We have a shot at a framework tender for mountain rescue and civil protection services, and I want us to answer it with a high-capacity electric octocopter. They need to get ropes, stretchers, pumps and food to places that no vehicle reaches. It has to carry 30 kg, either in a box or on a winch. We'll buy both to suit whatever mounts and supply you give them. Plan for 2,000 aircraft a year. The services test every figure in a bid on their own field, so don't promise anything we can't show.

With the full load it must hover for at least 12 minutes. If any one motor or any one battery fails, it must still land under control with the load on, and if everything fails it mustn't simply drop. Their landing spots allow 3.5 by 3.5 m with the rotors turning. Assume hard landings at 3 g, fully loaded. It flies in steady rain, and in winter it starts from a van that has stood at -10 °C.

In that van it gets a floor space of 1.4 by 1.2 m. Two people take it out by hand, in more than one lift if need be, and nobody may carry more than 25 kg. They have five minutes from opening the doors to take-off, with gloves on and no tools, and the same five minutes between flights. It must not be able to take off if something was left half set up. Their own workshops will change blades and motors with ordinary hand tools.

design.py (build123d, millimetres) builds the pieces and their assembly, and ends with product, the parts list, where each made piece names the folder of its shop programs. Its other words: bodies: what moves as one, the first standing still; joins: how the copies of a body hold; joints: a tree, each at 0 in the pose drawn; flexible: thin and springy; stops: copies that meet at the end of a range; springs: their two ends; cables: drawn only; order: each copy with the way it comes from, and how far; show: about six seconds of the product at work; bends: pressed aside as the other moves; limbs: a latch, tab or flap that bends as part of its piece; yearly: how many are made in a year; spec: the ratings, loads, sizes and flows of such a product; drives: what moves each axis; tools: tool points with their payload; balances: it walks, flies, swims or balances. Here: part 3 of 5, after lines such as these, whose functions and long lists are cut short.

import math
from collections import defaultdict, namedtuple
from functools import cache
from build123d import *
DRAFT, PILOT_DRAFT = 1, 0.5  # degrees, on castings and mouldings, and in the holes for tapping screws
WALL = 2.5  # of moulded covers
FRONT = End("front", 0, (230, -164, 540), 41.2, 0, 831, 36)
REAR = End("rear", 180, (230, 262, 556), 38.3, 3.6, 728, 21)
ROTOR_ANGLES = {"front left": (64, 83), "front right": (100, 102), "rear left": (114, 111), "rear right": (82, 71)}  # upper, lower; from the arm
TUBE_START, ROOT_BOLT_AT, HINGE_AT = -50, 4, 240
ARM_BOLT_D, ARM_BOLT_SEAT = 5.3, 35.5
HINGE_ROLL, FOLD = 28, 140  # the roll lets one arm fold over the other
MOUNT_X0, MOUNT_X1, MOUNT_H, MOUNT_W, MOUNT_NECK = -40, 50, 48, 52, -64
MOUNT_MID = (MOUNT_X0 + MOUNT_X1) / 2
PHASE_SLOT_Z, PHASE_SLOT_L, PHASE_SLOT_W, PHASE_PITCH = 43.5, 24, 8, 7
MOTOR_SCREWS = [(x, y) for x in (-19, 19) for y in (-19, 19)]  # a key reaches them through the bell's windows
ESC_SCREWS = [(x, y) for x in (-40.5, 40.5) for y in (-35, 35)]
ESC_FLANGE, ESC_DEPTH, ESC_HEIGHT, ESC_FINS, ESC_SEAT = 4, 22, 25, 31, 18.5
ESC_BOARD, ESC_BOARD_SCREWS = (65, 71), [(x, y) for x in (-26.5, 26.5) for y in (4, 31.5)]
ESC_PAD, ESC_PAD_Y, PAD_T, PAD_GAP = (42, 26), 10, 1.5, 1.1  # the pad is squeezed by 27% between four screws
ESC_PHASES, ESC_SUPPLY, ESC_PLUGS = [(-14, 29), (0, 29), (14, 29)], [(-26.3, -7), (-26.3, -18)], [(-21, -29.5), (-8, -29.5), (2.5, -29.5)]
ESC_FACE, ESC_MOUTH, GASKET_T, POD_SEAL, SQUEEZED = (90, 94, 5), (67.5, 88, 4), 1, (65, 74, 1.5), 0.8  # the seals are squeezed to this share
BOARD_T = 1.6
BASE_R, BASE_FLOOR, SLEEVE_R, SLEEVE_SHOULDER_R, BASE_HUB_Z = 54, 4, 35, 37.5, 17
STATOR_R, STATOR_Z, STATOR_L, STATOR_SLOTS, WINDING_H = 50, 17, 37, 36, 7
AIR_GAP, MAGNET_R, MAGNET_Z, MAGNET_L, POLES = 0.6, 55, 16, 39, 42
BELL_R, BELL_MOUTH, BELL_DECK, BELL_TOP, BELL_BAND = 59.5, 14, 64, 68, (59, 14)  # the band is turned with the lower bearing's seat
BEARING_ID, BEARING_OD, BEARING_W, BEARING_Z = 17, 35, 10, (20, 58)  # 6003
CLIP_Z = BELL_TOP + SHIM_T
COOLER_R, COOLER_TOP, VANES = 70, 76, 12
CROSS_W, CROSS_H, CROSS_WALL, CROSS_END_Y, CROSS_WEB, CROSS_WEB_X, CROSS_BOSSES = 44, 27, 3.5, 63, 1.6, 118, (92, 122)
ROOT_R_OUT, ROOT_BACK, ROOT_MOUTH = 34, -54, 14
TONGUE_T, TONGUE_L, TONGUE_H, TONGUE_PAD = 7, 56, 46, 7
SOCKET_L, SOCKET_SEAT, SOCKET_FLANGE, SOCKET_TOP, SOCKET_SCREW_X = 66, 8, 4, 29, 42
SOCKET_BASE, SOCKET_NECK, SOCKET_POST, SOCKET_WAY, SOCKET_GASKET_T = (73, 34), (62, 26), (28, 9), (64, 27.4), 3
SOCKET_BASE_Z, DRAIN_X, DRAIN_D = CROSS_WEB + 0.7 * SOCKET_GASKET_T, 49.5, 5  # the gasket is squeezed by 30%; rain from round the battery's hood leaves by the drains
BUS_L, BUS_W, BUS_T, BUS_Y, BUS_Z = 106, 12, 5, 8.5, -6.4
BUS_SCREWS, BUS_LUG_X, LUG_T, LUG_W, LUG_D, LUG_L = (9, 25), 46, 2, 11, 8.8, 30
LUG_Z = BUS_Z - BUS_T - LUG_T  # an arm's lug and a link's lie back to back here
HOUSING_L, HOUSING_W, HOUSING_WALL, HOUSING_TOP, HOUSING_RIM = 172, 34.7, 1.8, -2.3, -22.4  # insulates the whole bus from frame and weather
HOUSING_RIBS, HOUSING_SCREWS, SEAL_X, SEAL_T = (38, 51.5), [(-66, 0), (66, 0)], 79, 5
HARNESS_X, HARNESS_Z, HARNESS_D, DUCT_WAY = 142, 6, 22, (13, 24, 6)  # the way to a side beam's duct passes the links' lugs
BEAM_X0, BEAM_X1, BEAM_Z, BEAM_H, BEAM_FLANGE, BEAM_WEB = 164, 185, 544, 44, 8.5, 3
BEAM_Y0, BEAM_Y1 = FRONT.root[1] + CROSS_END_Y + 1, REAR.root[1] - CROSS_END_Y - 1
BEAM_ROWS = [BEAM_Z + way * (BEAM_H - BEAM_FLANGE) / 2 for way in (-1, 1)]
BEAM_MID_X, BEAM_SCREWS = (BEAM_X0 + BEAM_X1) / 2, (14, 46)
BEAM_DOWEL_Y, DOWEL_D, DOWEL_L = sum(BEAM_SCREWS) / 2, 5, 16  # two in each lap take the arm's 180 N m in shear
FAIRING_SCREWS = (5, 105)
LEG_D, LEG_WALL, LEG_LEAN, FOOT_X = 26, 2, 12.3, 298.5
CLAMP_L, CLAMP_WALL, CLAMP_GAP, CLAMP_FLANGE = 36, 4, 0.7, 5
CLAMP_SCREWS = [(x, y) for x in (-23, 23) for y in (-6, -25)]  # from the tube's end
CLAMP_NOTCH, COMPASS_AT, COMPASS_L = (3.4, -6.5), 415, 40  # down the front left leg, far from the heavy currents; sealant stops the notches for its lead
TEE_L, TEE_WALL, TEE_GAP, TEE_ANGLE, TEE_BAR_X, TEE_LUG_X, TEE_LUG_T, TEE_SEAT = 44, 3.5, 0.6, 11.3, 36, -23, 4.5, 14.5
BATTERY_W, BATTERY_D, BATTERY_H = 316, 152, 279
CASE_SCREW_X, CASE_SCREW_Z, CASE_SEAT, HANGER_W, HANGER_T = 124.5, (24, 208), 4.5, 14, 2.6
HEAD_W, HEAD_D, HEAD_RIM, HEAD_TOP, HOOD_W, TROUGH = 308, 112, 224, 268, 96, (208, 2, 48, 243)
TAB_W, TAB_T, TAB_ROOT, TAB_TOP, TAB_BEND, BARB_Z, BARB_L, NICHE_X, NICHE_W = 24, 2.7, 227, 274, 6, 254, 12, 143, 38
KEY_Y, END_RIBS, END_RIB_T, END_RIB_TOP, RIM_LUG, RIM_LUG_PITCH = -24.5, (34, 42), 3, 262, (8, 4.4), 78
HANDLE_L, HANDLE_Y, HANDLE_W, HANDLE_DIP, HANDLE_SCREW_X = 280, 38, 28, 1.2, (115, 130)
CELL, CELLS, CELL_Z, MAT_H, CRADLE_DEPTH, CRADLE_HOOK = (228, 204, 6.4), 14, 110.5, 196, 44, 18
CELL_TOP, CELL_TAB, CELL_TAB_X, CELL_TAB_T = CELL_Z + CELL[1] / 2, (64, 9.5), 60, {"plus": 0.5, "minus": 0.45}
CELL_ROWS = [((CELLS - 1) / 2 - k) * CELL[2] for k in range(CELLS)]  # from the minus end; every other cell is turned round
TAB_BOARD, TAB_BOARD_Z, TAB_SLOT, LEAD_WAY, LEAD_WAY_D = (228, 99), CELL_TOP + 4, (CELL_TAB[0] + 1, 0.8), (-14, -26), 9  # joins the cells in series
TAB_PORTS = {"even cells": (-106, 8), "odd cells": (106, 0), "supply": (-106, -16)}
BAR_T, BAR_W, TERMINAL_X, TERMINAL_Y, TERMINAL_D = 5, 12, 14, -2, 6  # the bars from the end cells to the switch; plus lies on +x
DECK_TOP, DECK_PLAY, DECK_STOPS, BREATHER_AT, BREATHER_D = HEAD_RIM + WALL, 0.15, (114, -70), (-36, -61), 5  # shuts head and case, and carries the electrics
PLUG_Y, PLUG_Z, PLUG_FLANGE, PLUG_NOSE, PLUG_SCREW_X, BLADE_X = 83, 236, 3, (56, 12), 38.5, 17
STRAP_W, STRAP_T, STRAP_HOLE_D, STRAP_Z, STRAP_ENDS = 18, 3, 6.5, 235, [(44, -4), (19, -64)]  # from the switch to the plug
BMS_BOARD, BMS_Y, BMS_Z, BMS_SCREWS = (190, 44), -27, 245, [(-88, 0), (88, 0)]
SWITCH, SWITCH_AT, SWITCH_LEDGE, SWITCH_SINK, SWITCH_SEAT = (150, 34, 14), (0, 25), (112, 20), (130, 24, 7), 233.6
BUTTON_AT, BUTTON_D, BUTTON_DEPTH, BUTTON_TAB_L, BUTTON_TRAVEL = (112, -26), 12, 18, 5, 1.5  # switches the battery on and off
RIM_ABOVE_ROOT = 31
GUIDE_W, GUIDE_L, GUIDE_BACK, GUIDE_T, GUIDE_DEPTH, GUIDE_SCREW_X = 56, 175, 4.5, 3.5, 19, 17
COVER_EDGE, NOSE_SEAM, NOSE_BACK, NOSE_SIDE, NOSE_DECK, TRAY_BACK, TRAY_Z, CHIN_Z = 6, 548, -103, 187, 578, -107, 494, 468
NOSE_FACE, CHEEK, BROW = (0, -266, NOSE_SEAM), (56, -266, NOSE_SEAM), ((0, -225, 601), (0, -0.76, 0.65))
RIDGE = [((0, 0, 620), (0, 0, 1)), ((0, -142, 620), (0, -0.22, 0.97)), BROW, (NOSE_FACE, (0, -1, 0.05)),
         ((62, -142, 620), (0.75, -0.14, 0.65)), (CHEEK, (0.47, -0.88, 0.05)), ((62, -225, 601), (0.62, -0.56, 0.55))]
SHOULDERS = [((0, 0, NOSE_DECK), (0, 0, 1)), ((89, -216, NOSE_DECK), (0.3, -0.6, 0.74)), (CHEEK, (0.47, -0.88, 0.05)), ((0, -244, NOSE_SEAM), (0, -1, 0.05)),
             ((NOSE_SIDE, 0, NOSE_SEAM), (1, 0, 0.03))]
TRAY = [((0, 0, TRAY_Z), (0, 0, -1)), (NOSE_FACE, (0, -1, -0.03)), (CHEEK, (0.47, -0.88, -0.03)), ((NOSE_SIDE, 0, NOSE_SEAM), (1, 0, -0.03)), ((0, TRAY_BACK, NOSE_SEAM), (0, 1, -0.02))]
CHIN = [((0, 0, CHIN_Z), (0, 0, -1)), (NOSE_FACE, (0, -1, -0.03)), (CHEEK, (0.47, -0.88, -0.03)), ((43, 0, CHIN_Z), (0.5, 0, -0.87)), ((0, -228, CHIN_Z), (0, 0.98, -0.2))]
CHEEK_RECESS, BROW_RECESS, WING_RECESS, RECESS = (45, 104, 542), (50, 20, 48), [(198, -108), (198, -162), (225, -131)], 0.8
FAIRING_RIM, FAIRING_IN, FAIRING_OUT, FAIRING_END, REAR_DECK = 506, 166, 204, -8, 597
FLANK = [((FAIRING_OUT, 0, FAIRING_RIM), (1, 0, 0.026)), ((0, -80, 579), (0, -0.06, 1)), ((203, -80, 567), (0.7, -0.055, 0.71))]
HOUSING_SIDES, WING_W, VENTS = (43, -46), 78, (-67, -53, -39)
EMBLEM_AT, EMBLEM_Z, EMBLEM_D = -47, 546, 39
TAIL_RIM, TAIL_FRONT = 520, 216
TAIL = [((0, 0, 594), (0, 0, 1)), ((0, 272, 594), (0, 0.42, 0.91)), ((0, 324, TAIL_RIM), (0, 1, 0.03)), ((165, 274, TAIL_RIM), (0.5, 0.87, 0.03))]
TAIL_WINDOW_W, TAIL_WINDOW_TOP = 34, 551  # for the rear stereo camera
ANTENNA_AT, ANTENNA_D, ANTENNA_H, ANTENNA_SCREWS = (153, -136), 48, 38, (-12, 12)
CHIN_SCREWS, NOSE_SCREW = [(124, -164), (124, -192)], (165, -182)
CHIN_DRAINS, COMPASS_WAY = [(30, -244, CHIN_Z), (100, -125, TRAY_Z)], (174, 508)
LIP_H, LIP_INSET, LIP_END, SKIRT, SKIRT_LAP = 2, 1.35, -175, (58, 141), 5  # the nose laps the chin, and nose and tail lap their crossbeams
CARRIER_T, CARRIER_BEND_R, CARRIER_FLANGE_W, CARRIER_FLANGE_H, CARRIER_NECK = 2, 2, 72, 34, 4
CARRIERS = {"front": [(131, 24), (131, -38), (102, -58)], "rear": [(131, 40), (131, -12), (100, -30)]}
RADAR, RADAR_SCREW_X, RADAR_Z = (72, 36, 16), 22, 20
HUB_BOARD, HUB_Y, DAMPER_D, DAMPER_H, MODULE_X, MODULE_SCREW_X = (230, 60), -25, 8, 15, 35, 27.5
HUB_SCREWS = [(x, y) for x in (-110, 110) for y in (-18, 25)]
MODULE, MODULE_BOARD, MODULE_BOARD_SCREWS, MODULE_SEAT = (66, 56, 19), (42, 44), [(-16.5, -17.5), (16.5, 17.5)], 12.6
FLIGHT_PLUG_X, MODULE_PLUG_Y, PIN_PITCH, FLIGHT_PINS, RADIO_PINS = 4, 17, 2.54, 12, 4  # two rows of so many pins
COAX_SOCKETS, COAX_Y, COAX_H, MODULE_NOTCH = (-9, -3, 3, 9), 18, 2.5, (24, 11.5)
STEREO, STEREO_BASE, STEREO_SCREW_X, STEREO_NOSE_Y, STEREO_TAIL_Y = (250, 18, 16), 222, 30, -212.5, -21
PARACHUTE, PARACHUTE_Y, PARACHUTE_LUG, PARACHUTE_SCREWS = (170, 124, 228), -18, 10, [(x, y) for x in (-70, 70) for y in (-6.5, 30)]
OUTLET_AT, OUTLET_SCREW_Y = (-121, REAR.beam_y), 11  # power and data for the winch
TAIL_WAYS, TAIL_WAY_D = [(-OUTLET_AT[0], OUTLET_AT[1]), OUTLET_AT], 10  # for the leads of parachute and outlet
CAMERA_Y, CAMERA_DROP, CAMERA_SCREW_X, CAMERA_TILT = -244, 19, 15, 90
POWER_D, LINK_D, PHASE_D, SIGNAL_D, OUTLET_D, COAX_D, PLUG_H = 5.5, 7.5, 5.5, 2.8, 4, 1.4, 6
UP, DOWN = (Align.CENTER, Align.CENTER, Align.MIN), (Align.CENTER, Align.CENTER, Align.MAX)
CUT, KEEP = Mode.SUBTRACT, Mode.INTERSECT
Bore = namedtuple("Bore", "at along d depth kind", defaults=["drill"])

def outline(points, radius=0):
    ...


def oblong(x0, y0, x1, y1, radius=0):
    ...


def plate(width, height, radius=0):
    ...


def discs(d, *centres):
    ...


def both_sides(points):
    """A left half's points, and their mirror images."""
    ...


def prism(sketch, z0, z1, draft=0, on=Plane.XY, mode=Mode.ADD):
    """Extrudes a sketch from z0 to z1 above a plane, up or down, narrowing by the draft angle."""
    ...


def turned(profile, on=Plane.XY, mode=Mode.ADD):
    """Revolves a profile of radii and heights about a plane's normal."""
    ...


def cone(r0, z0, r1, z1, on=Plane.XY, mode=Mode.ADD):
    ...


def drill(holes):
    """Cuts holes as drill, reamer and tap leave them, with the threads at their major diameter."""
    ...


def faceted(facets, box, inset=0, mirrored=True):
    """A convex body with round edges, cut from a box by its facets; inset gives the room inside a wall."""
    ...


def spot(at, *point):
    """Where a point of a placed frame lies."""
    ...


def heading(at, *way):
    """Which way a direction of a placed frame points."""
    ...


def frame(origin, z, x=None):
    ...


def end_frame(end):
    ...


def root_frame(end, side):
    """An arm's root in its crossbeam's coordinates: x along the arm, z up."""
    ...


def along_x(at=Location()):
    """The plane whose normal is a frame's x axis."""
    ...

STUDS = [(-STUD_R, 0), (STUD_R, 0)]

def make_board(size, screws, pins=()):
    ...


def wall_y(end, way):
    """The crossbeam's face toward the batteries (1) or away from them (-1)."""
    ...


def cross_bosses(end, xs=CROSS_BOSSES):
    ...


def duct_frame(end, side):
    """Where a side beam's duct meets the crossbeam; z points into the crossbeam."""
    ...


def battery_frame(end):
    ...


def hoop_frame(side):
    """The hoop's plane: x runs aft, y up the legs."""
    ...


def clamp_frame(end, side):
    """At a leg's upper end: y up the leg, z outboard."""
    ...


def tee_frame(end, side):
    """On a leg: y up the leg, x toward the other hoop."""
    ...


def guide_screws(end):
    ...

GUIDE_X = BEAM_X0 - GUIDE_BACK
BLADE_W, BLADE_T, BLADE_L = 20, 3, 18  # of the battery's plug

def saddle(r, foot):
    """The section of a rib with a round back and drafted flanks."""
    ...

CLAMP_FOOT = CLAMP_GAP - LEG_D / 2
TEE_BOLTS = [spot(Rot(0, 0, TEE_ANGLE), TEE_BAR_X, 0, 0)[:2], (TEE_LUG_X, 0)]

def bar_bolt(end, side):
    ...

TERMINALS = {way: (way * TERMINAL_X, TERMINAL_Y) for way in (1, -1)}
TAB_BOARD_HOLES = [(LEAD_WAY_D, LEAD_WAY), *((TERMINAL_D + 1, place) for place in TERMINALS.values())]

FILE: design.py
@cache
def make_tab_board():
    with BuildPart() as board:
        prism(plate(*TAB_BOARD, 2), 0, BOARD_T)
        with BuildSketch():
            with Locations(*both_sides([(CELL_TAB_X, y) for y in CELL_ROWS])):
                SlotOverall(*TAB_SLOT)
        extrude(amount=BOARD_T, mode=CUT)
        for d, place in TAB_BOARD_HOLES:
            prism(discs(d, place), 0, BOARD_T, mode=CUT)
    return board.part


def terminal_bar_corners(way):
    """Along the end cell's tab, and in to the terminal."""
    (x, y), start = TERMINALS[way], -CELL_TAB_X - CELL_TAB[0] / 2
    inner, outer, end = -way * (CELL_ROWS[0] + 0.3), way * (0.6 - TAB_BOARD[1] / 2), y + way * 8
    return [(start, inner), (start, outer), (x + BAR_W / 2, outer), (x + BAR_W / 2, end), (x - BAR_W / 2, end), (x - BAR_W / 2, inner)]


def terminal_bar_holes(way):
    return [Bore((*TERMINALS[way], BAR_T), (0, 0, -1), TERMINAL_D, BAR_T, "tap through")]


@cache
def make_terminal_bar(way):
    with BuildPart() as bar:
        prism(outline(terminal_bar_corners(way)), 0, BAR_T)
        drill(terminal_bar_holes(way))
    return bar.part


STRAP_L = math.dist(*STRAP_ENDS)


@cache
def make_battery_strap():
    with BuildPart() as strap:
        with BuildSketch():
            SlotCenterToCenter(STRAP_L, STRAP_W)
            with GridLocations(STRAP_L, 0, 2, 1):
                Circle(STRAP_HOLE_D / 2, mode=CUT)
        extrude(amount=STRAP_T)
    return strap.part


DECK_POSTS = [*(((x, -PLUG_Y), PLUG_Z) for x in (-PLUG_SCREW_X, PLUG_SCREW_X)), *(((x, BMS_Y + y), BMS_Z) for x, y in BMS_SCREWS)]


@cache
def make_battery_deck():
    """Lies in sealant on the case's rim and in the head's skirt."""
    inset, hood_y = WALL + DECK_PLAY, HEAD_D / 2 - BATTERY_D
    with BuildPart() as deck:
        with BuildSketch(mode=Mode.PRIVATE) as plan:
            add(plate(HEAD_W - 2 * inset, HEAD_D - 2 * inset, 7 - inset))
            add(oblong(inset - HOOD_W / 2, hood_y + inset, HOOD_W / 2 - inset, 0, 7 - inset))
            for way in (1, -1):
                add(oblong(way * (NICHE_X - 2), -NICHE_W / 2 - 2, way * BATTERY_W, NICHE_W / 2 + 2, 2.5), mode=CUT)
        prism(plan.sketch, HEAD_RIM, DECK_TOP, DRAFT)
        ways = [oblong(-24, LEAD_WAY[1] - 7, 24, TERMINAL_Y + 8, 3), Pos(0, -PLUG_Y) * plate(PLUG_NOSE[0] + 0.4, PLUG_NOSE[1] + 0.4, 2), discs(BREATHER_D, BREATHER_AT)]
        for way in (1, -1):
            ways += [Pos(way * TAB_PORTS["odd cells"][0], 0) * plate(15, 52, 3), Pos(way * CASE_SCREW_X, 0) * plate(HANGER_W + 1.2, HANGER_T + 0.9)]
        for way in ways:
            prism(way, DECK_TOP, HEAD_RIM, DRAFT, mode=CUT)
        for place, z in DECK_POSTS:
            prism(discs(7, place), DECK_TOP, z, DRAFT)
            prism(discs(2.5, place), z, max(z - 15, DECK_TOP), PILOT_DRAFT, mode=CUT)
        with GridLocations(TAB_BOARD[0] - CRADLE_HOOK, TAB_BOARD[1] - 20, 2, 2):  # hold the tab board down
            prism(plate(8, 2), HEAD_RIM, TAB_BOARD_Z + BOARD_T, DRAFT)
    return deck.part


HEAD_HOLES = [Bore((way * CASE_SCREW_X, -HANGER_T / 2 - 0.1, CASE_SCREW_Z[1]), (0, 1, 0), 3.8, HANGER_T + 0.2) for way in (1, -1)]
HANDLE_SCREWS = both_sides([(x, 0) for x in HANDLE_SCREW_X])
SWITCH_Z, BUTTON_PANEL = TROUGH[3] - WALL, WALL - RECESS


def head_body(inset):
    hood_y = HEAD_D / 2 - BATTERY_D
    with BuildPart() as body:
        prism(plate(HEAD_W - 2 * inset, HEAD_D - 2 * inset, 7 - inset), HEAD_RIM, HEAD_TOP - inset, DRAFT)
        chamfer(body.edges().group_by(Axis.Z)[-1], 4 - 0.6 * inset)
        with BuildPart() as hood:
            prism(oblong(inset - HOOD_W / 2, hood_y + inset, HOOD_W / 2 - inset, 0, 7 - inset), HEAD_RIM, HEAD_TOP - inset, DRAFT)
            chamfer(hood.edges().group_by(Axis.Z)[-1], 3 - 0.6 * inset)
        width, y0, y1, floor = TROUGH  # room for the fingers under the handle
        prism(oblong(-width / 2 - inset, y0 - inset, width / 2 + inset, y1 + inset, 6 + inset), HEAD_TOP, floor - inset, 3, mode=CUT)
        for way in (1, -1):  # closed niches for the locking tabs
            prism(oblong(way * (NICHE_X - inset), -NICHE_W / 2 - inset, way * BATTERY_W, NICHE_W / 2 + inset, 1 + inset), HEAD_TOP, TAB_ROOT - 2 * inset, DRAFT, mode=CUT)
    return body.part


def tab_bar(way, x0, top):
    """The drafted bar that a locking tab is cut from."""
    with BuildPart() as bar:
        prism(oblong(way * x0, -TAB_W / 2, way * (BATTERY_W / 2 + 2), TAB_W / 2), HEAD_RIM, top, PILOT_DRAFT)
    return bar.part


@cache
def battery_head_skin():
    with BuildPart() as head:
        add(head_body(0))
        for way in (1, -1):
            x, tip = HEAD_W / 2, BATTERY_W / 2  # a square barb: only a thumb on the tab's top frees it
            tab = [(x - TAB_T, HEAD_RIM), (x, HEAD_RIM), (x + 0.2, BARB_Z - BARB_L), (tip, BARB_Z - 1.5), (tip, BARB_Z), (x + 0.2, BARB_Z), (x, TAB_TOP), (x - 2, TAB_TOP)]
            with BuildPart():
                add(tab_bar(way, NICHE_X, TAB_TOP))
                prism(outline([(way * x, z) for x, z in tab]), -TAB_W, TAB_W, on=Plane.XZ, mode=KEEP)
            for y, _ in both_sides([(y, 0) for y in END_RIBS]):
                prism(oblong(way * (x - 2), y - END_RIB_T / 2, way * (x + 2.5), y + END_RIB_T / 2), HEAD_RIM, END_RIB_TOP, PILOT_DRAFT)
            prism(oblong(way * 136, -44, way * 148, -22, 3), HEAD_TOP, HEAD_TOP + 3, 20)  # stacking feet
        prism(oblong(x - 2, KEY_Y - END_RIB_T / 2, tip, KEY_Y + END_RIB_T / 2), HEAD_RIM, END_RIB_TOP, PILOT_DRAFT)  # the key
        for k in (-1, 0, 1):  # lugs on the bevel of the back edge
            prism(Pos(k * RIM_LUG_PITCH, HEAD_D / 2 - 1 - RIM_LUG[1] / 2) * plate(*RIM_LUG), HEAD_TOP - 4, HEAD_TOP - 0.3, 3)
        prism(oblong(-130, -40, -56, -12, 3), HEAD_TOP, HEAD_TOP - RECESS, 20, mode=CUT)
        prism(oblong(56, -40, 130, -12, 3), HEAD_TOP, HEAD_TOP - RECESS, 20, mode=CUT)
    return head.part


@cache
def battery_head_blank():
    ceiling = HEAD_TOP - WALL
    with BuildPart() as head:
        add(battery_head_skin())
        with BuildPart(mode=CUT):
            add(head_body(WALL))
            for x, y in both_sides([(DECK_STOPS[0], HEAD_D / 2), (DECK_STOPS[0], -HEAD_D / 2)]):  # ribs that press the deck onto the case
                prism(Pos(x, y) * plate(2, 11), HEAD_TOP, DECK_TOP, PILOT_DRAFT, mode=CUT)
            for x, y in both_sides([(HOOD_W / 2, DECK_STOPS[1])]):
                prism(Pos(x, y) * plate(11, 2), HEAD_TOP, DECK_TOP, PILOT_DRAFT, mode=CUT)
        for way in (1, -1):
            prism(Pos(way * CASE_SCREW_X, 0) * plate(HANGER_W + 1, HANGER_T + 0.9), ceiling, CASE_SCREW_Z[1] - 7, 0.5)
        prism(Pos(*SWITCH_AT) * plate(SWITCH_SINK[0] + 0.8, SWITCH_SINK[1] + 0.8, 2), SWITCH_Z, TROUGH[3], DRAFT, mode=CUT)  # the switch's fins stand out in the air
        prism(discs(3.9, *((x, HANDLE_Y) for x, _ in HANDLE_SCREWS)), ceiling, HEAD_TOP, DRAFT, mode=CUT)
        prism(discs(BUTTON_D + 0.3, BUTTON_AT), ceiling, HEAD_TOP, DRAFT, mode=CUT)
    return head.part


@cache
def make_battery_head():
    with BuildPart() as head:
        add(battery_head_blank())
        drill(HEAD_HOLES)
    return head.part


@cache
def battery_handle_skin():
    high = BATTERY_H - HEAD_TOP
    with BuildPart() as handle:
        prism(plate(HANDLE_L, HANDLE_W, 6), 0, high, 5)
        chamfer(handle.edges().group_by(Axis.Z)[-1], 1.5)
        prism(outline(both_sides([(100, high - HANDLE_DIP), (108, high + 0.5)])), -HANDLE_W, HANDLE_W, on=Plane.XZ, mode=CUT)  # the grip lies lower than its ends
    return handle.part


@cache
def make_battery_handle():
    high = BATTERY_H - HEAD_TOP
    with BuildPart() as handle:
        add(battery_handle_skin())
        with BuildPart(mode=CUT):
            with GridLocations(0, 8, 1, 3):
                prism(plate(208, 5.6, 1.5), 0, high - HANDLE_DIP - 3, 3)
            for way in (1, -1):
                prism(oblong(way * 108, 3.2 - HANDLE_W / 2, way * (HANDLE_L / 2 - 3.2), HANDLE_W / 2 - 3.2, 3), 0, high - WALL, 3)
            prism(discs(8.4, *HANDLE_SCREWS), high, 0, DRAFT, mode=CUT)
        prism(discs(3, *HANDLE_SCREWS), 0, high - 2, PILOT_DRAFT, mode=CUT)
    return handle.part


def strap_holes(x, y):
    return [Bore((way * x, y, STRAP_Z), (0, 0, -1), TERMINAL_D, STRAP_Z - DECK_TOP, "tap through") for way in (1, -1)]


SWITCH_HOLES, PLUG_HOLES = (strap_holes(*end) for end in STRAP_ENDS)


@cache
def make_battery_plug():
    """Drawn where it stands in the battery, like the switch."""
    at = Pos(0, -PLUG_Y)
    with BuildPart() as plug:
        prism(at * plate(86, 14, 4), PLUG_Z, PLUG_Z + PLUG_FLANGE)
        prism(at * plate(64, 18, 3), DECK_TOP, PLUG_Z + PLUG_FLANGE)
        prism(at * plate(*PLUG_NOSE, 2), HEAD_RIM, DECK_TOP)
        prism(oblong(-29, -PLUG_Y, 29, STRAP_ENDS[1][1] + 8, 3), DECK_TOP, STRAP_Z)
        for way in (1, -1):
            prism(Pos(way * BLADE_X, -PLUG_Y) * plate(BLADE_W, BLADE_T), HEAD_RIM, HEAD_RIM - BLADE_L)
        prism(discs(3.2, *both_sides([(PLUG_SCREW_X, -PLUG_Y)])), PLUG_Z, PLUG_Z + PLUG_FLANGE, mode=CUT)
        drill(PLUG_HOLES)
    return plug.part


@cache
def make_battery_switch():
    """Its two input pillars reach down to the terminal bars."""
    at, back, foot = Pos(*SWITCH_AT), SWITCH_AT[1] - SWITCH[1] / 2, TAB_BOARD_Z + BOARD_T + BAR_T
    with BuildPart() as switch:
        prism(at * plate(*SWITCH[:2], 2), DECK_TOP, DECK_TOP + SWITCH[2])
        prism(at * plate(*SWITCH_SINK[:2], 2), SWITCH_Z, SWITCH_Z + WALL)
        with Locations(SWITCH_AT), GridLocations(5, 0, 25, 1):
            prism(plate(1.6, SWITCH_SINK[1]), SWITCH_Z + WALL, SWITCH_Z + SWITCH_SINK[2])
        prism(oblong(-SWITCH_LEDGE[0] / 2, back - SWITCH_LEDGE[1], SWITCH_LEDGE[0] / 2, back + 4, 2), DECK_TOP, STRAP_Z)
        prism(discs(BAR_W, *TERMINALS.values()), foot, DECK_TOP)
        prism(discs(BAR_W, *TERMINALS.values()), SWITCH_SEAT, STRAP_Z, mode=CUT)
        prism(discs(TERMINAL_D + 0.4, *TERMINALS.values()), foot, STRAP_Z, mode=CUT)
        drill(SWITCH_HOLES)
    return switch.part


@cache
def make_breather():
    with BuildPart() as membrane:
        Cylinder(BREATHER_D, 0.3, align=UP)
    return membrane.part


@cache
def make_button_body():
    r = BUTTON_D / 2
    with BuildPart() as body:
        turned([(0, -BUTTON_DEPTH), (r - 1, -BUTTON_DEPTH), (r - 1, -12), (r, -12), (r, 0), (r + 1, 0), (r + 1, 0.7), (r + 0.2, 1.5), (4.6, 1.5), (4.6, -1.1 - BUTTON_TRAVEL),
                (0, -1.1 - BUTTON_TRAVEL)])
        with GridLocations(5, 0, 2, 1):
            prism(plate(0.5, 2.2), -BUTTON_DEPTH, -BUTTON_DEPTH - BUTTON_TAB_L)
    return body.part


@cache
def make_button_cap():
    with BuildPart() as cap:
        cone(4.5, -1, 4.5, 1.8)
        fillet(cap.edges().sort_by(Axis.Z)[-1], 0.25)
    return cap.part


@cache
def make_button_nut():
    with BuildPart() as nut:
        with BuildSketch(Plane.XY.offset(-BUTTON_PANEL)):
            RegularPolygon(7, 6, major_radius=False)
            Circle(BUTTON_D / 2 + 0.04, mode=CUT)
        extrude(amount=-3)
    return nut.part


@cache
def make_management_board():
    return make_board(BMS_BOARD, BMS_SCREWS)


# ---------------------------------------------------------------- Covers, drawn where they stand on the aircraft
COVER_SEAT = 2.5  # under the screws' heads
CROSS_TOP = {end.name: end.root[2] + CROSS_H for end in (FRONT, REAR)}
CARRIER_Z = FRONT.root[2] - CROSS_H - CARRIER_T


def hand_of(end, side):
    """The side of the aircraft, in a crossbeam's coordinates."""
    return side if end == FRONT else -side


def arm_root(end, side):
    """An arm's root on the aircraft; side 1 is the left."""
    return end_frame(end) * root_frame(end, hand_of(end, side))


def cover_screws(end):
    return [spot(end_frame(end), x, y, CROSS_H) for x, y in cross_bosses(end, CROSS_BOSSES[1:])]


def screw_wells(places, top):
    """Counterbores for M4 button screws that bear just above the given places."""
    for x, y, z in places:
        prism(discs(8.4 + 2 * (top - z - COVER_SEAT) * math.tan(math.radians(DRAFT)), (x, y)), top, z + COVER_SEAT, DRAFT, mode=CUT)


def well_bosses(places, top):
    """Leaves the wells' walls standing in a cover's room."""
    for x, y, z in places:
        prism(discs(13.4, (x, y)), top, z, DRAFT, mode=CUT)


def screw_holes(places):
    for x, y, z in places:
        prism(discs(4.6, (x, y)), z, z + COVER_SEAT, 2, mode=CUT)


def hood_well(end, grow):
    """The room that a battery's hood drops into."""
    y = HEAD_D / 2 - BATTERY_D - 1.5 - grow
    prism(oblong(-HOOD_W / 2 - 2.5 - grow, y - 1, HOOD_W / 2 + 2.5 + grow, 0, 7 + grow), HEAD_TOP + 12, HEAD_RIM - 10, DRAFT, Plane(battery_frame(end)), CUT)


def barrel_way(side):
    cone(ROOT_R_OUT + 1.2, ROOT_BACK - 2, ROOT_R_OUT + 1.2, 60, along_x(arm_root(FRONT, side)), CUT)


def nose_body(inset):
    with BuildPart() as body:
        for facets in (RIDGE, SHOULDERS):
            add(faceted(facets, ((-300, -400, NOSE_SEAM - 2), (300, NOSE_BACK + 4, 700)), inset))
        split(bisect_by=Plane.XY.offset(NOSE_SEAM))
        split(bisect_by=Plane((0, NOSE_BACK - inset, NOSE_DECK), z_dir=(0, 1, 0.02)), keep=Keep.BOTTOM)
    return body.part


@cache
def seam_plan(inset):
    """The chin's rim, so far inside its outer face."""
    with BuildSketch() as plan:
        add(Pos(0, 0, -NOSE_SEAM) * chin_body(inset).faces().sort_by(Axis.Z)[-1])
        add(oblong(-300, -400, 300, LIP_END), mode=KEEP)
    return plan.sketch


def clear_of_crossbeam(end, rim, reach):
    """Cuts a cover's wall on the battery's side back to a skirt, which laps the crossbeam."""
    at, low, behind = Plane(end_frame(end)), rim - end.root[2], wall_y(end, 1) - 5
    prism(oblong(-reach, behind, reach, 100), low, CROSS_H - SKIRT_LAP, 3, at, CUT)
    for x0, x1, y in ((-SKIRT[0], SKIRT[0], -3), (SKIRT[1], reach, behind), (-reach, -SKIRT[1], behind)):
        prism(oblong(x0, y, x1, 100), low, CROSS_H + 1.5, 3, at, CUT)


@cache
def nose_cover_skin():
    width, y0, y1 = BROW_RECESS
    with BuildPart() as cover:
        add(nose_body(0))
        prism(oblong(-width / 2, -y1, width / 2, -y0, 3), 0.1, -RECESS, 55, Plane(BROW[0], (1, 0, 0), BROW[1]), CUT)
        hood_well(FRONT, 0)
        screw_wells(cover_screws(FRONT), NOSE_DECK)
    return cover.part


@cache
def make_nose_cover():
    under = NOSE_DECK - WALL
    with BuildPart() as cover:
        add(nose_cover_skin())
        with BuildPart(mode=CUT):
            add(nose_body(WALL))
            hood_well(FRONT, WALL)
            well_bosses(cover_screws(FRONT), NOSE_DECK)
            prism(discs(7, *both_sides([NOSE_SCREW])), NOSE_DECK, NOSE_SEAM, DRAFT, mode=CUT)
        screw_holes(cover_screws(FRONT))
        prism(discs(2.5, *both_sides([NOSE_SCREW])), NOSE_SEAM, NOSE_SEAM + 11, PILOT_DRAFT, mode=CUT)
        prism(seam_plan(LIP_INSET - 0.1) - discs(7.4, *both_sides([NOSE_SCREW])), NOSE_SEAM, NOSE_SEAM + LIP_H + 0.2, mode=CUT)
        clear_of_crossbeam(FRONT, NOSE_SEAM, NOSE_SIDE + 8)
        for side in (1, -1):
            barrel_way(side)
            prism(oblong(side * (NOSE_SIDE - 12), FRONT.root[1], side * (NOSE_SIDE + 8), 0), NOSE_SEAM, CROSS_TOP["front"] + 1.5, 3, mode=CUT)
            x, y = side * ANTENNA_AT[0], ANTENNA_AT[1]
            prism(discs(3.4, *((x, y + dy) for dy in ANTENNA_SCREWS)), under, NOSE_DECK, 2, mode=CUT)
            prism(discs(8, (x, y)), under, NOSE_DECK, 2, mode=CUT)
    return cover.part


def cheek_plane(side):
    """x along the chin's cheek toward the left, z out of it."""
    point, normal = TRAY[2]
    return Plane((side * point[0], *point[1:]), (0.88, side * 0.47, 0), (side * normal[0], *normal[1:]))


@cache
def chin_body(inset):
    with BuildPart() as body:
        add(faceted(TRAY, ((-300, -400, 400), (300, 0, NOSE_SEAM + 2)), inset))
        add(faceted(CHIN, ((-130, -400, 400), (130, -130, NOSE_SEAM + 2)), inset))
        split(bisect_by=Plane.XY.offset(NOSE_SEAM), keep=Keep.BOTTOM)
        split(bisect_by=Plane.YZ)
        mirror(about=Plane.YZ)
    return body.part


@cache
def chin_cover_skin():
    x0, x1, top = CHEEK_RECESS
    with BuildPart() as cover:
        add(chin_body(0))
        for side in (1, -1):
            prism(outline([(side * (x0 - 2), TRAY_Z - NOSE_SEAM - 4), (side * (x1 + 2), TRAY_Z - NOSE_SEAM - 4), (side * x1, top - NOSE_SEAM), (side * x0, top - NOSE_SEAM)], 3),
                  0.1, -RECESS, 30, cheek_plane(side), CUT)
        prism(discs(8.4, *both_sides([NOSE_SCREW])), TRAY_Z, NOSE_SEAM - COVER_SEAT, DRAFT, mode=CUT)
    return cover.part


@cache
def make_chin_cover():
    with BuildPart() as cover:
        add(chin_cover_skin())
        with BuildPart(mode=CUT):
            add(chin_body(WALL))
            prism(discs(12.6, *both_sides([NOSE_SCREW])), TRAY_Z, NOSE_SEAM, DRAFT, mode=CUT)
            prism(discs(7, *both_sides(CHIN_SCREWS)), TRAY_Z, CARRIER_Z, DRAFT, mode=CUT)
        prism(discs(3.3, *both_sides([NOSE_SCREW])), NOSE_SEAM, NOSE_SEAM - COVER_SEAT, 2, mode=CUT)
        prism(discs(2.5, *both_sides(CHIN_SCREWS)), CARRIER_Z, CARRIER_Z - 10, PILOT_DRAFT, mode=CUT)
        prism(seam_plan(LIP_INSET) - seam_plan(WALL), NOSE_SEAM, NOSE_SEAM + LIP_H)
        prism(oblong(-NOSE_SIDE - 20, TRAY_BACK - 12, NOSE_SIDE + 20, 0), NOSE_SEAM, CARRIER_Z + 1.4, 3, mode=CUT)  # its back wall stands close under the crossbeam's
        prism(Pos(COMPASS_WAY[0], TRAY_BACK) * plate(8, 12), CARRIER_Z + 2, COMPASS_WAY[1] - SIGNAL_D, 3, mode=CUT)
        for x, y, z in both_sides(CHIN_DRAINS):
            prism(discs(3, (x, y)), z + WALL, z, 2, mode=CUT)
        for side in (1, -1):
            barrel_way(side)
            prism(oblong(side * (NOSE_SIDE - 10), FRONT.root[1] - 10.5, side * (NOSE_SIDE + 10), 0), NOSE_SEAM, CARRIER_Z, DRAFT, mode=CUT)
        for y, z, x in ((STEREO_NOSE_Y, TRAY_Z, STEREO_SCREW_X), (CAMERA_Y, CHIN_Z, CAMERA_SCREW_X)):
            prism(discs(3.4, (-x, y), (x, y)), z + WALL, z, 2, mode=CUT)
            prism(discs(8, (0, y)), z + WALL, z, 2, mode=CUT)
    return cover.part


def tail_body(inset):
    with BuildPart() as body:
        add(faceted(TAIL, ((-FAIRING_IN - 1, TAIL_FRONT - 2, TAIL_RIM - 2), (FAIRING_IN + 1, 400, 700)), inset))
        prism(oblong(0.5 - FAIRING_IN, 0, FAIRING_IN - 0.5, 400), TAIL_RIM, 700, mode=KEEP)
        split(bisect_by=Plane((0, TAIL_FRONT + inset, CROSS_TOP["rear"]), z_dir=(0, -1, 0.02)), keep=Keep.BOTTOM)
    return body.part


@cache
def tail_cover_skin():
    with BuildPart() as cover:
        add(tail_body(0))
        hood_well(REAR, 0)
        screw_wells(cover_screws(REAR), TAIL[0][0][2])
    return cover.part


@cache
def make_tail_cover():
    with BuildPart() as cover:
        add(tail_cover_skin())
        with BuildPart(mode=CUT):
            add(tail_body(WALL))
            hood_well(REAR, WALL)
            well_bosses(cover_screws(REAR), TAIL[0][0][2])
        screw_holes(cover_screws(REAR))
        clear_of_crossbeam(REAR, TAIL_RIM, FAIRING_IN + 8)
        for side in (1, -1):
            prism(Pos(side * STEREO_BASE / 2, REAR.root[1] + 40) * plate(TAIL_WINDOW_W, 60), TAIL_RIM, TAIL_WINDOW_TOP, 3, mode=CUT)
    return cover.part


FAIRING_SEATS = [(BEAM_MID_X, y, BEAM_Z + BEAM_H / 2) for y in FAIRING_SCREWS]
REAR_LEVEL = Pos(*REAR.root[:2]) * Rot(0, 0, REAR.heading)  # x along the left rear arm, in plan
FRONT_LEVEL = Pos(*FRONT.root[:2]) * Rot(0, 0, -FRONT.heading)
FLANK_FRONT = BEAM_Y0 + 2
EMBLEM = Plane(REAR_LEVEL * frame((EMBLEM_AT, -HOUSING_SIDES[0], EMBLEM_Z), (0, -1, 0), (1, 0, 0)))


def housing_facets(level, top, rim, sides):
    """A hood over an arm's root."""
    facets = [((FAIRING_END, 0, rim), (1, 0, 0.026)), *(((0, -across, rim), (0, math.copysign(1, -across), 0.026)) for across in sides), ((0, 0, top), (0, 0, 1))]
    return [(spot(level, *point), heading(level, *normal)) for point, normal in facets]


def fairing_body(inset):
    with BuildPart() as body:
        add(faceted(FLANK, ((FAIRING_IN - 4, FLANK_FRONT - 8, FAIRING_RIM - 2), (300, 196, 700)), inset, False))
        add(faceted(housing_facets(REAR_LEVEL, REAR_DECK, FAIRING_RIM, HOUSING_SIDES), ((FAIRING_IN - 4, 100, FAIRING_RIM - 2), (400, 400, 700)), inset, False))
        add(faceted(housing_facets(FRONT_LEVEL, NOSE_DECK, NOSE_SEAM, (WING_W / 2, -WING_W / 2)), ((NOSE_SIDE - 4, -300, FAIRING_RIM - 2), (400, 0, 700)), inset, False))
        prism(outline([(FAIRING_IN, 400), (FAIRING_IN, NOSE_BACK + 0.5), (NOSE_SIDE + 0.2, NOSE_BACK + 0.5), (NOSE_SIDE + 0.2, -300), (400, -300), (400, 400)]), FAIRING_RIM, 700, mode=KEEP)
    return body.part


@cache
def fairing_skin():
    with BuildPart() as fairing:
        add(fairing_body(0))
        screw_wells(FAIRING_SEATS, REAR_DECK)
        prism(outline(WING_RECESS, 2), NOSE_DECK, NOSE_DECK - RECESS, 20, mode=CUT)
    return fairing.part


@cache
def fairing_notch():
    """The room under the wing, clear of the front crossbeam."""
    with BuildPart() as notch:
        prism(oblong(100, -400, 400, FLANK_FRONT + 2), FAIRING_RIM, CROSS_TOP["front"] + 1.5, 2)
    return notch.part


def emblem_openings():
    """The four quarters of the round vent."""
    with BuildSketch() as quarters:
        Circle(EMBLEM_D / 2)
        Circle(5, mode=CUT)
        for angle in (45, -45):
            Rectangle(EMBLEM_D + 2, 5, rotation=angle, mode=CUT)
    return quarters.sketch


@cache
def make_side_fairing(side):
    r = ROOT_R_OUT + 1.7
    with BuildPart() as fairing:
        add(fairing_skin())
        with BuildPart(mode=CUT):
            add(fairing_body(WALL))
            well_bosses(FAIRING_SEATS, REAR_DECK)
        screw_holes(FAIRING_SEATS)
        add(fairing_notch(), mode=CUT)
        barrel_way(1)
        prism(Pos(0, REAR.root[2] - 1) * saddle(r, FAIRING_RIM - REAR.root[2]), FAIRING_END - 6, 20, on=along_x(REAR_LEVEL), mode=CUT)
        for t in VENTS:
            prism(Pos(t, 0) * plate(6, 44, 2.5), REAR_DECK, REAR_DECK - WALL, 5, Plane(REAR_LEVEL), CUT)
        prism(emblem_openings(), 0, -WALL - 2.5, on=EMBLEM, mode=CUT)
        if side < 0:
            mirror(about=Plane.YZ, mode=Mode.REPLACE)
    return fairing.part


# ---------------------------------------------------------------- Carriers, modules and sensors
MODULE_SCREWS = [(way * MODULE_X + dx, 0) for way in (1, -1) for dx in (-MODULE_SCREW_X, MODULE_SCREW_X)]
POSTS = [(x, HUB_Y + y) for x, y in HUB_SCREWS + MODULE_SCREWS]
RADAR_SCREWS = both_sides([(RADAR_SCREW_X, 0)])
STEREO_SCREWS = both_sides([(STEREO_SCREW_X, 0)])
OUTLET_SCREWS = [(0, -OUTLET_SCREW_Y), (0, OUTLET_SCREW_Y)]


def carrier_holes(end):
    """Diameters and places in the carrier's floor."""
    if end == FRONT:
        return {4.5: cross_bosses(end), 3.2: POSTS + both_sides([(x, y - end.root[1]) for x, y in CHIN_SCREWS])}
    small = [(x, STEREO_TAIL_Y) for x, _ in STEREO_SCREWS] + [(OUTLET_AT[0], OUTLET_AT[1] + y) for _, y in OUTLET_SCREWS]
    return {4.5: cross_bosses(end) + PARACHUTE_SCREWS, 3.4: small, TAIL_WAY_D: TAIL_WAYS}


def carrier_bend_y(end):
    return CARRIERS[end.name][-1][1] - CARRIER_NECK


def carrier_outline(end, reach):
    """The floor, with a tongue that runs on to the given y."""
    corners = CARRIERS[end.name]
    return both_sides([*corners, (CARRIER_FLANGE_W / 2, corners[-1][1]), (CARRIER_FLANGE_W / 2, reach)])


@cache
def make_carrier(end):
    y, r, half = carrier_bend_y(end), CARRIER_BEND_R + CARRIER_T, CARRIER_FLANGE_W / 2
    with BuildPart() as carrier:
        prism(outline(carrier_outline(end, y)), 0, CARRIER_T)
        with BuildSketch(Plane.YZ):  # the radar's flange
            with Locations((y, r)):
                Circle(r)
                Circle(CARRIER_BEND_R, mode=CUT)
                Rectangle(r, r, align=(Align.MAX, Align.MAX), mode=KEEP)
            with Locations((y - r, r)):
                Rectangle(CARRIER_T, CARRIER_FLANGE_H - r, align=(Align.MIN, Align.MIN))
        extrude(amount=half, both=True)
        prism(discs(3.4, *((x, RADAR_Z) for x, _ in RADAR_SCREWS)), -y, r - y, on=Plane.XZ, mode=CUT)
        for d, places in carrier_holes(end).items():
            prism(discs(d, *places), 0, CARRIER_T, mode=CUT)
    return carrier.part


@cache
def make_distribution_board():
    return make_board(HUB_BOARD, HUB_SCREWS + MODULE_SCREWS)


@cache
def make_module_board():
    return make_board(MODULE_BOARD, MODULE_BOARD_SCREWS)


def header_pins(columns, side):
    with BuildSketch() as pins:
        with GridLocations(PIN_PITCH, PIN_PITCH, columns, 2):
            Rectangle(side, side)
    return pins.sketch


@cache
def make_radio_module():
    with BuildPart() as module:
        add(make_module_board())
        plug = Plane((0, -MODULE_PLUG_Y, BOARD_T))
        prism(plate(RADIO_PINS * PIN_PITCH, 2 * PIN_PITCH), 0, 2.5, on=plug)
        prism(header_pins(RADIO_PINS, 0.64), 2.5, 8.5, on=plug)
        prism(oblong(-15, -10, 12, 14, 1), BOARD_T, BOARD_T + 3)  # screening can
        prism(discs(2.6, *((x, COAX_Y) for x in COAX_SOCKETS)), BOARD_T, BOARD_T + COAX_H)  # U.FL sockets, with the antennas' plugs on them
    return module.part


@cache
def make_module_socket(columns):
    """Takes a pin header of 2.54 pitch."""
    with BuildPart() as socket:
        prism(plate(columns * PIN_PITCH + 0.4, 2 * PIN_PITCH), 0, 8.3)
        prism(header_pins(columns, 0.9), 8.3, 1, mode=CUT)
    return socket.part


MODULE_BOSSES = [(x, -y) for x, y in MODULE_BOARD_SCREWS]  # the board faces down
MODULE_HOLES = [Bore((x, y, MODULE_SEAT), (0, 0, 1), 3, 5.5, "tap") for x, y in MODULE_BOSSES]
MODULE_FEET = both_sides([(MODULE_SCREW_X, 0)])


@cache
def module_case_skin():
    length, width, high = MODULE
    with BuildPart() as case:
        prism(plate(length, width, 4), 1, high, 1.5)
        with GridLocations(6, 0, 5, 1):
            prism(plate(2.2, width - 8), high, high + 5, 3)
        prism(discs(7.6, *MODULE_BOSSES), high, high + 3.5, 3)
    return case.part


@cache
def module_case_blank():
    length, width, high = MODULE
    with BuildPart() as case:
        add(module_case_skin())
        prism(plate(length - 4.4, width - 4.4, 2), 1, high - 2.2, 1.5, mode=CUT)
        for way in (1, -1):
            prism(oblong(way * (MODULE_SCREW_X - 4.1), -4.1, way * (length / 2 - 1), 4.1, 2), high - 2.2, 0, 1.5)
        prism(discs(7, *MODULE_BOSSES), high - 2.2, MODULE_SEAT, 3)
        prism(discs(4.2, *MODULE_FEET), 0, high, DRAFT, mode=CUT)
        prism(Pos(0, -width / 2) * plate(MODULE_NOTCH[0], 8), 1, MODULE_NOTCH[1], 3, mode=CUT)  # lets the radio's coaxial leads out, and air to the barometers
    return case.part


@cache
def make_module_case():
    with BuildPart() as case:
        add(module_case_blank())
        drill(MODULE_HOLES)
    return case.part


def back_holes(places, d=3, depth=7):
    """Tapped holes in the face that a bought unit stands on."""
    return [Bore((x, y, 0), (0, 0, 1), d, depth, "tap") for x, y in places]

ANTENNA_HOLES, RADAR_HOLES, STEREO_HOLES = back_holes([(0, y) for y in ANTENNA_SCREWS]), back_holes(RADAR_SCREWS), back_holes(STEREO_SCREWS)
CAMERA_HOLES = back_holes(both_sides([(CAMERA_SCREW_X, 0)]))
OUTLET_HOLES = back_holes(OUTLET_SCREWS, depth=5.5)
DAMPER_HOLES = [Bore((0, 0, z), (0, 0, way), 3, 5, "tap") for z, way in ((0, 1), (DAMPER_H, -1))]
PARACHUTE_HOLES = back_holes([(x, PARACHUTE_Y - y) for x, y in PARACHUTE_SCREWS], 4, 10)


@cache
def make_antenna():
    with BuildPart() as antenna:
        cone(ANTENNA_D / 2, 0, ANTENNA_D / 2 - 1.5, ANTENNA_H)
        fillet(antenna.edges().group_by(Axis.Z)[-1], 5)
        drill(ANTENNA_HOLES)
    return antenna.part


@cache
def make_compass():
    r = LEG_D / 2 - LEG_WALL - 0.2
    with BuildPart() as compass:
        turned([(0, 0), (r, 0), (r, COMPASS_L - 2), (r - 2, COMPASS_L), (0, COMPASS_L)])
    return compass.part


@cache
def make_radar():
    with BuildPart() as radar:
        prism(plate(*RADAR[:2], 5), 0, RADAR[2])
        chamfer(radar.edges().group_by(Axis.Z)[-1], 3)
        drill(RADAR_HOLES)
    return radar.part


@cache
def make_stereo_camera():
    length, width, high = STEREO
    with BuildPart() as bar:
        prism(plate(length, width, 4), 0, high)
        chamfer(bar.edges().group_by(Axis.Z)[-1], 2)
        lenses = both_sides([(STEREO_BASE / 2, high / 2)])
        prism(discs(12, *lenses), -width / 2, -width / 2 - 3, 10, Plane.XZ)
        prism(discs(7, *lenses), -width / 2 - 3, -width / 2 - 2, on=Plane.XZ, mode=CUT)
        drill(STEREO_HOLES)
    return bar.part


@cache
def make_parachute():
    length, width, high = PARACHUTE
    with BuildPart() as pack:
        prism(plate(length, width, 14), PARACHUTE_LUG, PARACHUTE_LUG + high)
        fillet(pack.edges().group_by(Axis.Z)[-1], 8)
        prism(oblong(18 - length / 2, PARACHUTE_LUG + 10, length / 2 - 18, PARACHUTE_LUG + high - 14, 8), -width / 2, -width / 2 - 2, 30, Plane.XZ)  # lid
        prism(discs(10, *(hole.at[:2] for hole in PARACHUTE_HOLES)), 0, PARACHUTE_LUG)
        drill(PARACHUTE_HOLES)
    return pack.part


@cache
def make_payload_outlet():
    with BuildPart() as outlet:
        prism(plate(18, 2 * OUTLET_SCREW_Y + 7, 4), 0, 9)
        cone(8, 9, 8, 19)
        prism(discs(12.4), 19, 10, mode=CUT)
        prism(oblong(-1, 5, 1, 6.4), 10, 19)  # key
        drill(OUTLET_HOLES)
    return outlet.part


@cache
def make_damper():
    with BuildPart() as damper:
        Cylinder(DAMPER_D / 2, DAMPER_H, align=UP)
        drill(DAMPER_HOLES)
    return damper.part


CAMERA_W, CAMERA_R = 22, 12


@cache
def make_camera_yoke():
    with BuildPart() as yoke:
        prism(plate(40, 20, 4), 0, 4)
        for way in (1, -1):
            prism(oblong(way * (CAMERA_W / 2 + 0.5), -8, way * 19.5, 8), 0, CAMERA_DROP)
            cone(8, way * (CAMERA_W / 2 + 0.5), 8, way * 19.5, along_x(Pos(0, 0, CAMERA_DROP)))
        cone(3.05, -15, 3.05, 15, along_x(Pos(0, 0, CAMERA_DROP)), CUT)
        drill(CAMERA_HOLES)
    return yoke.part


@cache
def make_camera_head():
    with BuildPart() as head:
        cone(CAMERA_R, -CAMERA_W / 2, CAMERA_R, CAMERA_W / 2, Plane.YZ)
        cone(3, -14.9, 3, 14.9, Plane.YZ)
        turned([(0, 0), (7.5, 0), (7.5, 15), (5, 15), (5, 14), (0, 14)], Plane.XZ)
    return head.part


# ---------------------------------------------------------------- Assembly
PLACES, BODIES = defaultdict(list), defaultdict(list)
JOINS, JOINTS, STOPS, LIMBS, BENDS, SPRINGS, DRIVES, CABLES = [], [], [], [], [], [], [], []
FLIP = Rot(180, 0, 0)
X, Y, Z, BACK_X, BACK_Y, BACK_Z = (1, 0, 0), (0, 1, 0), (0, 0, 1), (-1, 0, 0), (0, -1, 0), (0, 0, -1)
Arm = namedtuple("Arm", "name end side roll spin")  # spin: of the upper rotor, 1 is anticlockwise from above
ARMS = [Arm("rear left", REAR, 1, 180 + HINGE_ROLL, 1), Arm("rear right", REAR, -1, -HINGE_ROLL, -1),
        Arm("front left", FRONT, 1, HINGE_ROLL, -1), Arm("front right", FRONT, -1, 180 - HINGE_ROLL, 1)]
LEVELS = {"upper": Location(), "lower": FLIP}


def place(body, piece, at):
    PLACES[piece].append(at)
    BODIES[body].append(f"{piece}-{len(PLACES[piece])}")
    return BODIES[body][-1]


class Bench:
    """A list of steps of assembly. Each piece comes in along an axis of its own frame, +z unless another is given."""

    def __init__(self, body, name=None):
        self.body, self.name, self.steps = body, name, []

    def put(self, copies, at, way=(0, 0, 1), travel=40):
        self.steps.append({"put": copies, "from": heading(at, *way), "travel": travel})

    def fit(self, piece, at, way=(0, 0, 1), travel=40, body=None, **joins):
        copy = place(body or self.body, piece, at)
        self.put([copy], at, way, travel)
        JOINS.extend([copy, other, how] for how, other in joins.items())
        return copy

    def fit_all(self, piece, at, places, z=0, under=False, travel=40, **joins):
        """Screws, nuts or washers at places in a plane, from above or from under it."""
        frames = [at * Pos(x, y, z) * (FLIP if under else Location()) for x, y in places]
        copies = [place(self.body, piece, at) for at in frames]
        self.put(copies, frames[0], travel=travel)
        JOINS.extend([copy, other, how] for copy in copies for how, other in joins.items())
        return copies

    def fit_group(self, group, at, way=(0, 0, 1), travel=60):
        self.steps.append({"group": group.name, "steps": group.steps})
        self.put(["@" + group.name], at, way, travel)

    def cross_bolt(self, at, x):
        at = at if heading(at, 0, 0, 1)[2] >= 0 else at * FLIP
        self.fit_all("Arm bolt", at, [(x, 0)], ARM_BOLT_SEAT, travel=90)
        self.fit_all("Lock nut M5", at, [(x, 0)], -ARM_BOLT_SEAT, True, 20)


def hinge(name, on, at, axis=(0, 0, 1), **more):
    JOINTS.append({"name": name, "type": "hinge", "on": on, "moves": name, "at": spot(at, 0, 0, 0), "axis": heading(at, *axis), **more})


def stop(joint, at, *between):
    STOPS.append({"joint": joint, "at": at, "between": list(between)})


def guide_frame(end, side):
    return frame((side * GUIDE_X, battery_frame(end).position.Y, end.root[2] + RIM_ABOVE_ROOT), (-side, 0, 0), (0, -side, 0))


def bus_frame(end):
    return end_frame(end) * Pos(0, end.beam_y)


def build_frame(main):
    main.fit("Front crossbeam", end_frame(FRONT))
    for side, piece in ((1, "Left side beam"), (-1, "Right side beam")):
        main.fit(piece, Pos(side * BEAM_MID_X, 0, BEAM_Z), (0, 1, 0), 80)
    for end in (FRONT, REAR):
        at = end_frame(end)
        if end == REAR:
            main.fit("Rear crossbeam", at, (0, -1, 0), 80)
        beam = f"{end.name.capitalize()} crossbeam-1"
        for side in (1, -1):
            main.fit("Harness grommet", at * frame((side * HARNESS_X, wall_y(end, -1), HARNESS_Z), BACK_Y), travel=10, press=beam)
            main.fit("Duct grommet", at * duct_frame(end, side) * Pos(0, 0, CROSS_WALL + 1.1), travel=11, press=beam)
            lap = at * frame((side * (BEAM_X1 + TONGUE_T), CROSS_END_Y + 1, -end.root[2]), (side, 0, 0), (0, side, 0))
            main.fit_all("Frame dowel", lap, [(side * BEAM_DOWEL_Y, z) for z in BEAM_ROWS], -DOWEL_L, travel=25, press=beam)
            main.fit_all("Frame screw", lap, [(side * y, z) for y in BEAM_SCREWS for z in BEAM_ROWS], travel=25)
        at = bus_frame(end)
        main.fit("Socket gasket", at * Pos(0, 0, SOCKET_BASE_Z - SOCKET_GASKET_T), glue=beam)
        socket = main.fit("Battery socket", at)
        main.fit_all("Button screw M4x12", at, both_sides([(SOCKET_SCREW_X, 0)]), SOCKET_SEAT + SOCKET_FLANGE)
        main.fit("Bus housing", at, BACK_Z, glue=socket)  # bedded in sealant
        for turn in (0, 180):
            under = at * Rot(0, 0, turn) * Pos(0, BUS_Y, BUS_Z - BUS_T)
            main.fit("Bus plate", under, BACK_Z)
            main.fit_all("Button screw M5x12", under, [(x, 0) for x in BUS_SCREWS], 0, True)
    for end in (FRONT, REAR):
        for side in (1, -1):
            main.fit("Keyed battery guide" if hand_of(end, side) > 0 else "Battery guide", guide_frame(end, side))
            main.fit_all("Button screw M4x16", guide_frame(end, side), guide_screws(end), GUIDE_T)


def close_bus(main, end):
    """The made-up looms of arms and links have been drawn in by their lugs, and are screwed on from below."""
    at = bus_frame(end)
    for turn in (0, 180):
        half = at * Rot(0, 0, turn)
        for pole in (1, -1):
            lug = half * Pos(BUS_LUG_X, pole * BUS_Y, LUG_Z)
            main.fit("Cable lug", lug, BACK_Z)
            main.fit("Cable lug", lug * FLIP)
            main.fit_all("Button screw M5x10", lug, [(0, 0)], -LUG_T, True)
        main.fit("Bus seal", half * frame((SEAL_X, 0, 0), X, Y), BACK_Y)
    main.fit("Bus lid", at * Pos(0, 0, HOUSING_RIM), BACK_Z)
    main.fit_all("Tapping screw 2.9x9.5", at, HOUSING_SCREWS, HOUSING_RIM - HOUSING_WALL, True)


COMPASS = clamp_frame(FRONT, 1) * frame((0, -COMPASS_AT, 0), BACK_Y)


def build_landing_gear(main):
    hoops = {}
    for side in (1, -1):
        if side > 0:
            hoop = Bench("frame", "left hoop")
            hoops[side] = hoop.fit("Landing hoop", hoop_frame(side))
            hoop.fit("Compass", COMPASS, BACK_Z, COMPASS_AT + COMPASS_L + 5, glue=hoops[side])
            main.fit_group(hoop, hoop_frame(side), BACK_Y, 70)
        else:
            hoops[side] = main.fit("Landing hoop", hoop_frame(side), BACK_Y, 70)
        for end in (FRONT, REAR):
            main.fit("Leg clamp", clamp_frame(end, side), clamp=hoops[side])
            main.fit_all("Button screw M4x12", clamp_frame(end, side), CLAMP_SCREWS, CLAMP_FOOT + CLAMP_FLANGE)
    for end in (FRONT, REAR):
        tees = {side: tee_frame(end, side) for side in (1, -1)}
        halves = [("Right tee half", FLIP), ("Left tee half", Location())]
        for side in (1, -1):
            piece, turn = halves[side < 0]
            main.fit(piece, tees[side] * turn, clamp=hoops[side])
        main.fit(f"{end.name.capitalize()} crossbar", frame((0, *tuple(bar_bolt(end, 1))[1:]), (1, 0, 0), heading(tees[1], 0, 0, 1)), (1, 0, 0))
        for side in (1, -1):
            piece, turn = halves[side > 0]
            main.fit(piece, tees[side] * turn, clamp=hoops[side])
            for screw, bolt, seat in zip(("Cap screw M4x35", "Cap screw M4x16"), TEE_BOLTS, (TEE_SEAT, TEE_GAP / 2 + TEE_LUG_T)):
                main.fit_all(screw, tees[side], [bolt], seat)
                main.fit_all("Lock nut M4", tees[side], [bolt], -seat, True)


def pod_frame(arm):
    return arm_root(arm.end, arm.side) * Pos(arm.end.length, 0)


def hinge_frame(arm):
    return arm_root(arm.end, arm.side) * Pos(HINGE_AT, 0) * Rot(arm.roll, 0, 0)


def rotor_frame(arm, level):
    angle = ROTOR_ANGLES[arm.name][level == "lower"]
    return pod_frame(arm) * Rot(0, 0, angle) * LEVELS[level] * Pos(0, 0, MOUNT_H)


def rotor_spin(arm, level):
    return arm.spin if level == "upper" else -arm.spin


def controller_frame(arm, level):
    return pod_frame(arm) * LEVELS[level] * frame((MOUNT_MID, MOUNT_W + SQUEEZED * GASKET_T, 0), (0, 1, 0), (1, 0, 0))


def pod_cover_frame(arm):
    return pod_frame(arm) * frame((MOUNT_X1, 0, 0), (1, 0, 0), (0, 1, 0))


def build_motor(outer, arm, level, mount):
    name, at, turning = f"{arm.name} {level} rotor", pod_frame(arm) * LEVELS[level] * Pos(0, 0, MOUNT_H), rotor_frame(arm, level)
    fixed = Bench(outer.body, f"{arm.name} {level} motor base")
    base = fixed.fit("Motor base", at)
    fixed.fit("Motor shaft", at, (0, 0, -1), 80, press=base)
    stator = [place(outer.body, piece, at * Pos(0, 0, STATOR_Z)) for piece in ("Stator stack", "Stator windings")]
    fixed.put(stator, at, travel=50)
    JOINS.append([stator[0], base, "glue"])
    outer.fit_group(fixed, at)
    outer.fit_all("Motor screw", at, MOTOR_SCREWS, BASE_FLOOR, travel=70)
    outer.fit("Phase grommet", at * Pos(0, PHASE_SLOT_Z, -4.3) * FLIP, travel=12, press=mount)
    rotor = Bench(name, f"{arm.name} {level} bell")
    bell = rotor.fit("Motor bell", turning)
    magnets = rotor.fit("Magnet ring", turning * Pos(0, 0, MAGNET_Z), (0, 0, -1), 50, glue=bell)
    for z, way in zip(BEARING_Z, (-1, 1)):
        if way > 0:
            rotor.fit("Bearing spacer", at * Pos(0, 0, BEARING_Z[0] + BEARING_W), travel=50, body=outer.body)
        rings = [place(name, "Bearing outer ring", turning * Pos(0, 0, z)), place(outer.body, "Bearing inner ring", at * Pos(0, 0, z))]
        rotor.put(rings, at, (0, 0, way), 25)
        JOINS.append([rings[0], bell, "press"])
    outer.fit_group(rotor, at, travel=65)
    outer.fit("Shim ring", at * Pos(0, 0, BELL_TOP))
    outer.fit("Circlip", at * Pos(0, 0, CLIP_Z))
    outer.fit("Cooling cover", turning, body=name)
    outer.put([place(name, "Blade stud", turning * Pos(x, y, COOLER_TOP)) for x, y in STUDS], at)
    hinge(name, outer.body, pod_frame(arm), (0, 0, rotor_spin(arm, level)))
    DRIVES.append({"joint": name, "by": [stator[0], magnets], "rated": 10, "peak": 15, "speed": 15000, "brake": False})  # the speed is that without blades
    controller, at = Bench(outer.body, f"{arm.name} {level} controller"), controller_frame(arm, level)
    cover, board = controller.fit("Controller cover", at), at * Pos(0, 0, ESC_SEAT) * Rot(0, 180, 0)
    controller.fit("Thermal pad", board * Pos(0, ESC_PAD_Y, -PAD_T), glue=cover)
    pcb = controller.fit("Controller board", board)
    for piece, pins, turn in (("Supply plug", ESC_SUPPLY, 90), ("Phase plug", ESC_PHASES, 0)):
        controller.fit(piece, board * Pos((Vector(pins[0]) + Vector(pins[-1])) / 2) * Pos(0, 0, BOARD_T) * Rot(0, 0, turn), solder=pcb)
    controller.fit_all("Button screw M3x6", board, ESC_BOARD_SCREWS, BOARD_T)
    controller.fit("Controller gasket", at * Pos(0, 0, -SQUEEZED * GASKET_T), (0, 0, -1), glue=cover)
    outer.fit_group(controller, at)
    outer.fit_all("Button screw M4x12", at, ESC_SCREWS, ESC_FLANGE)
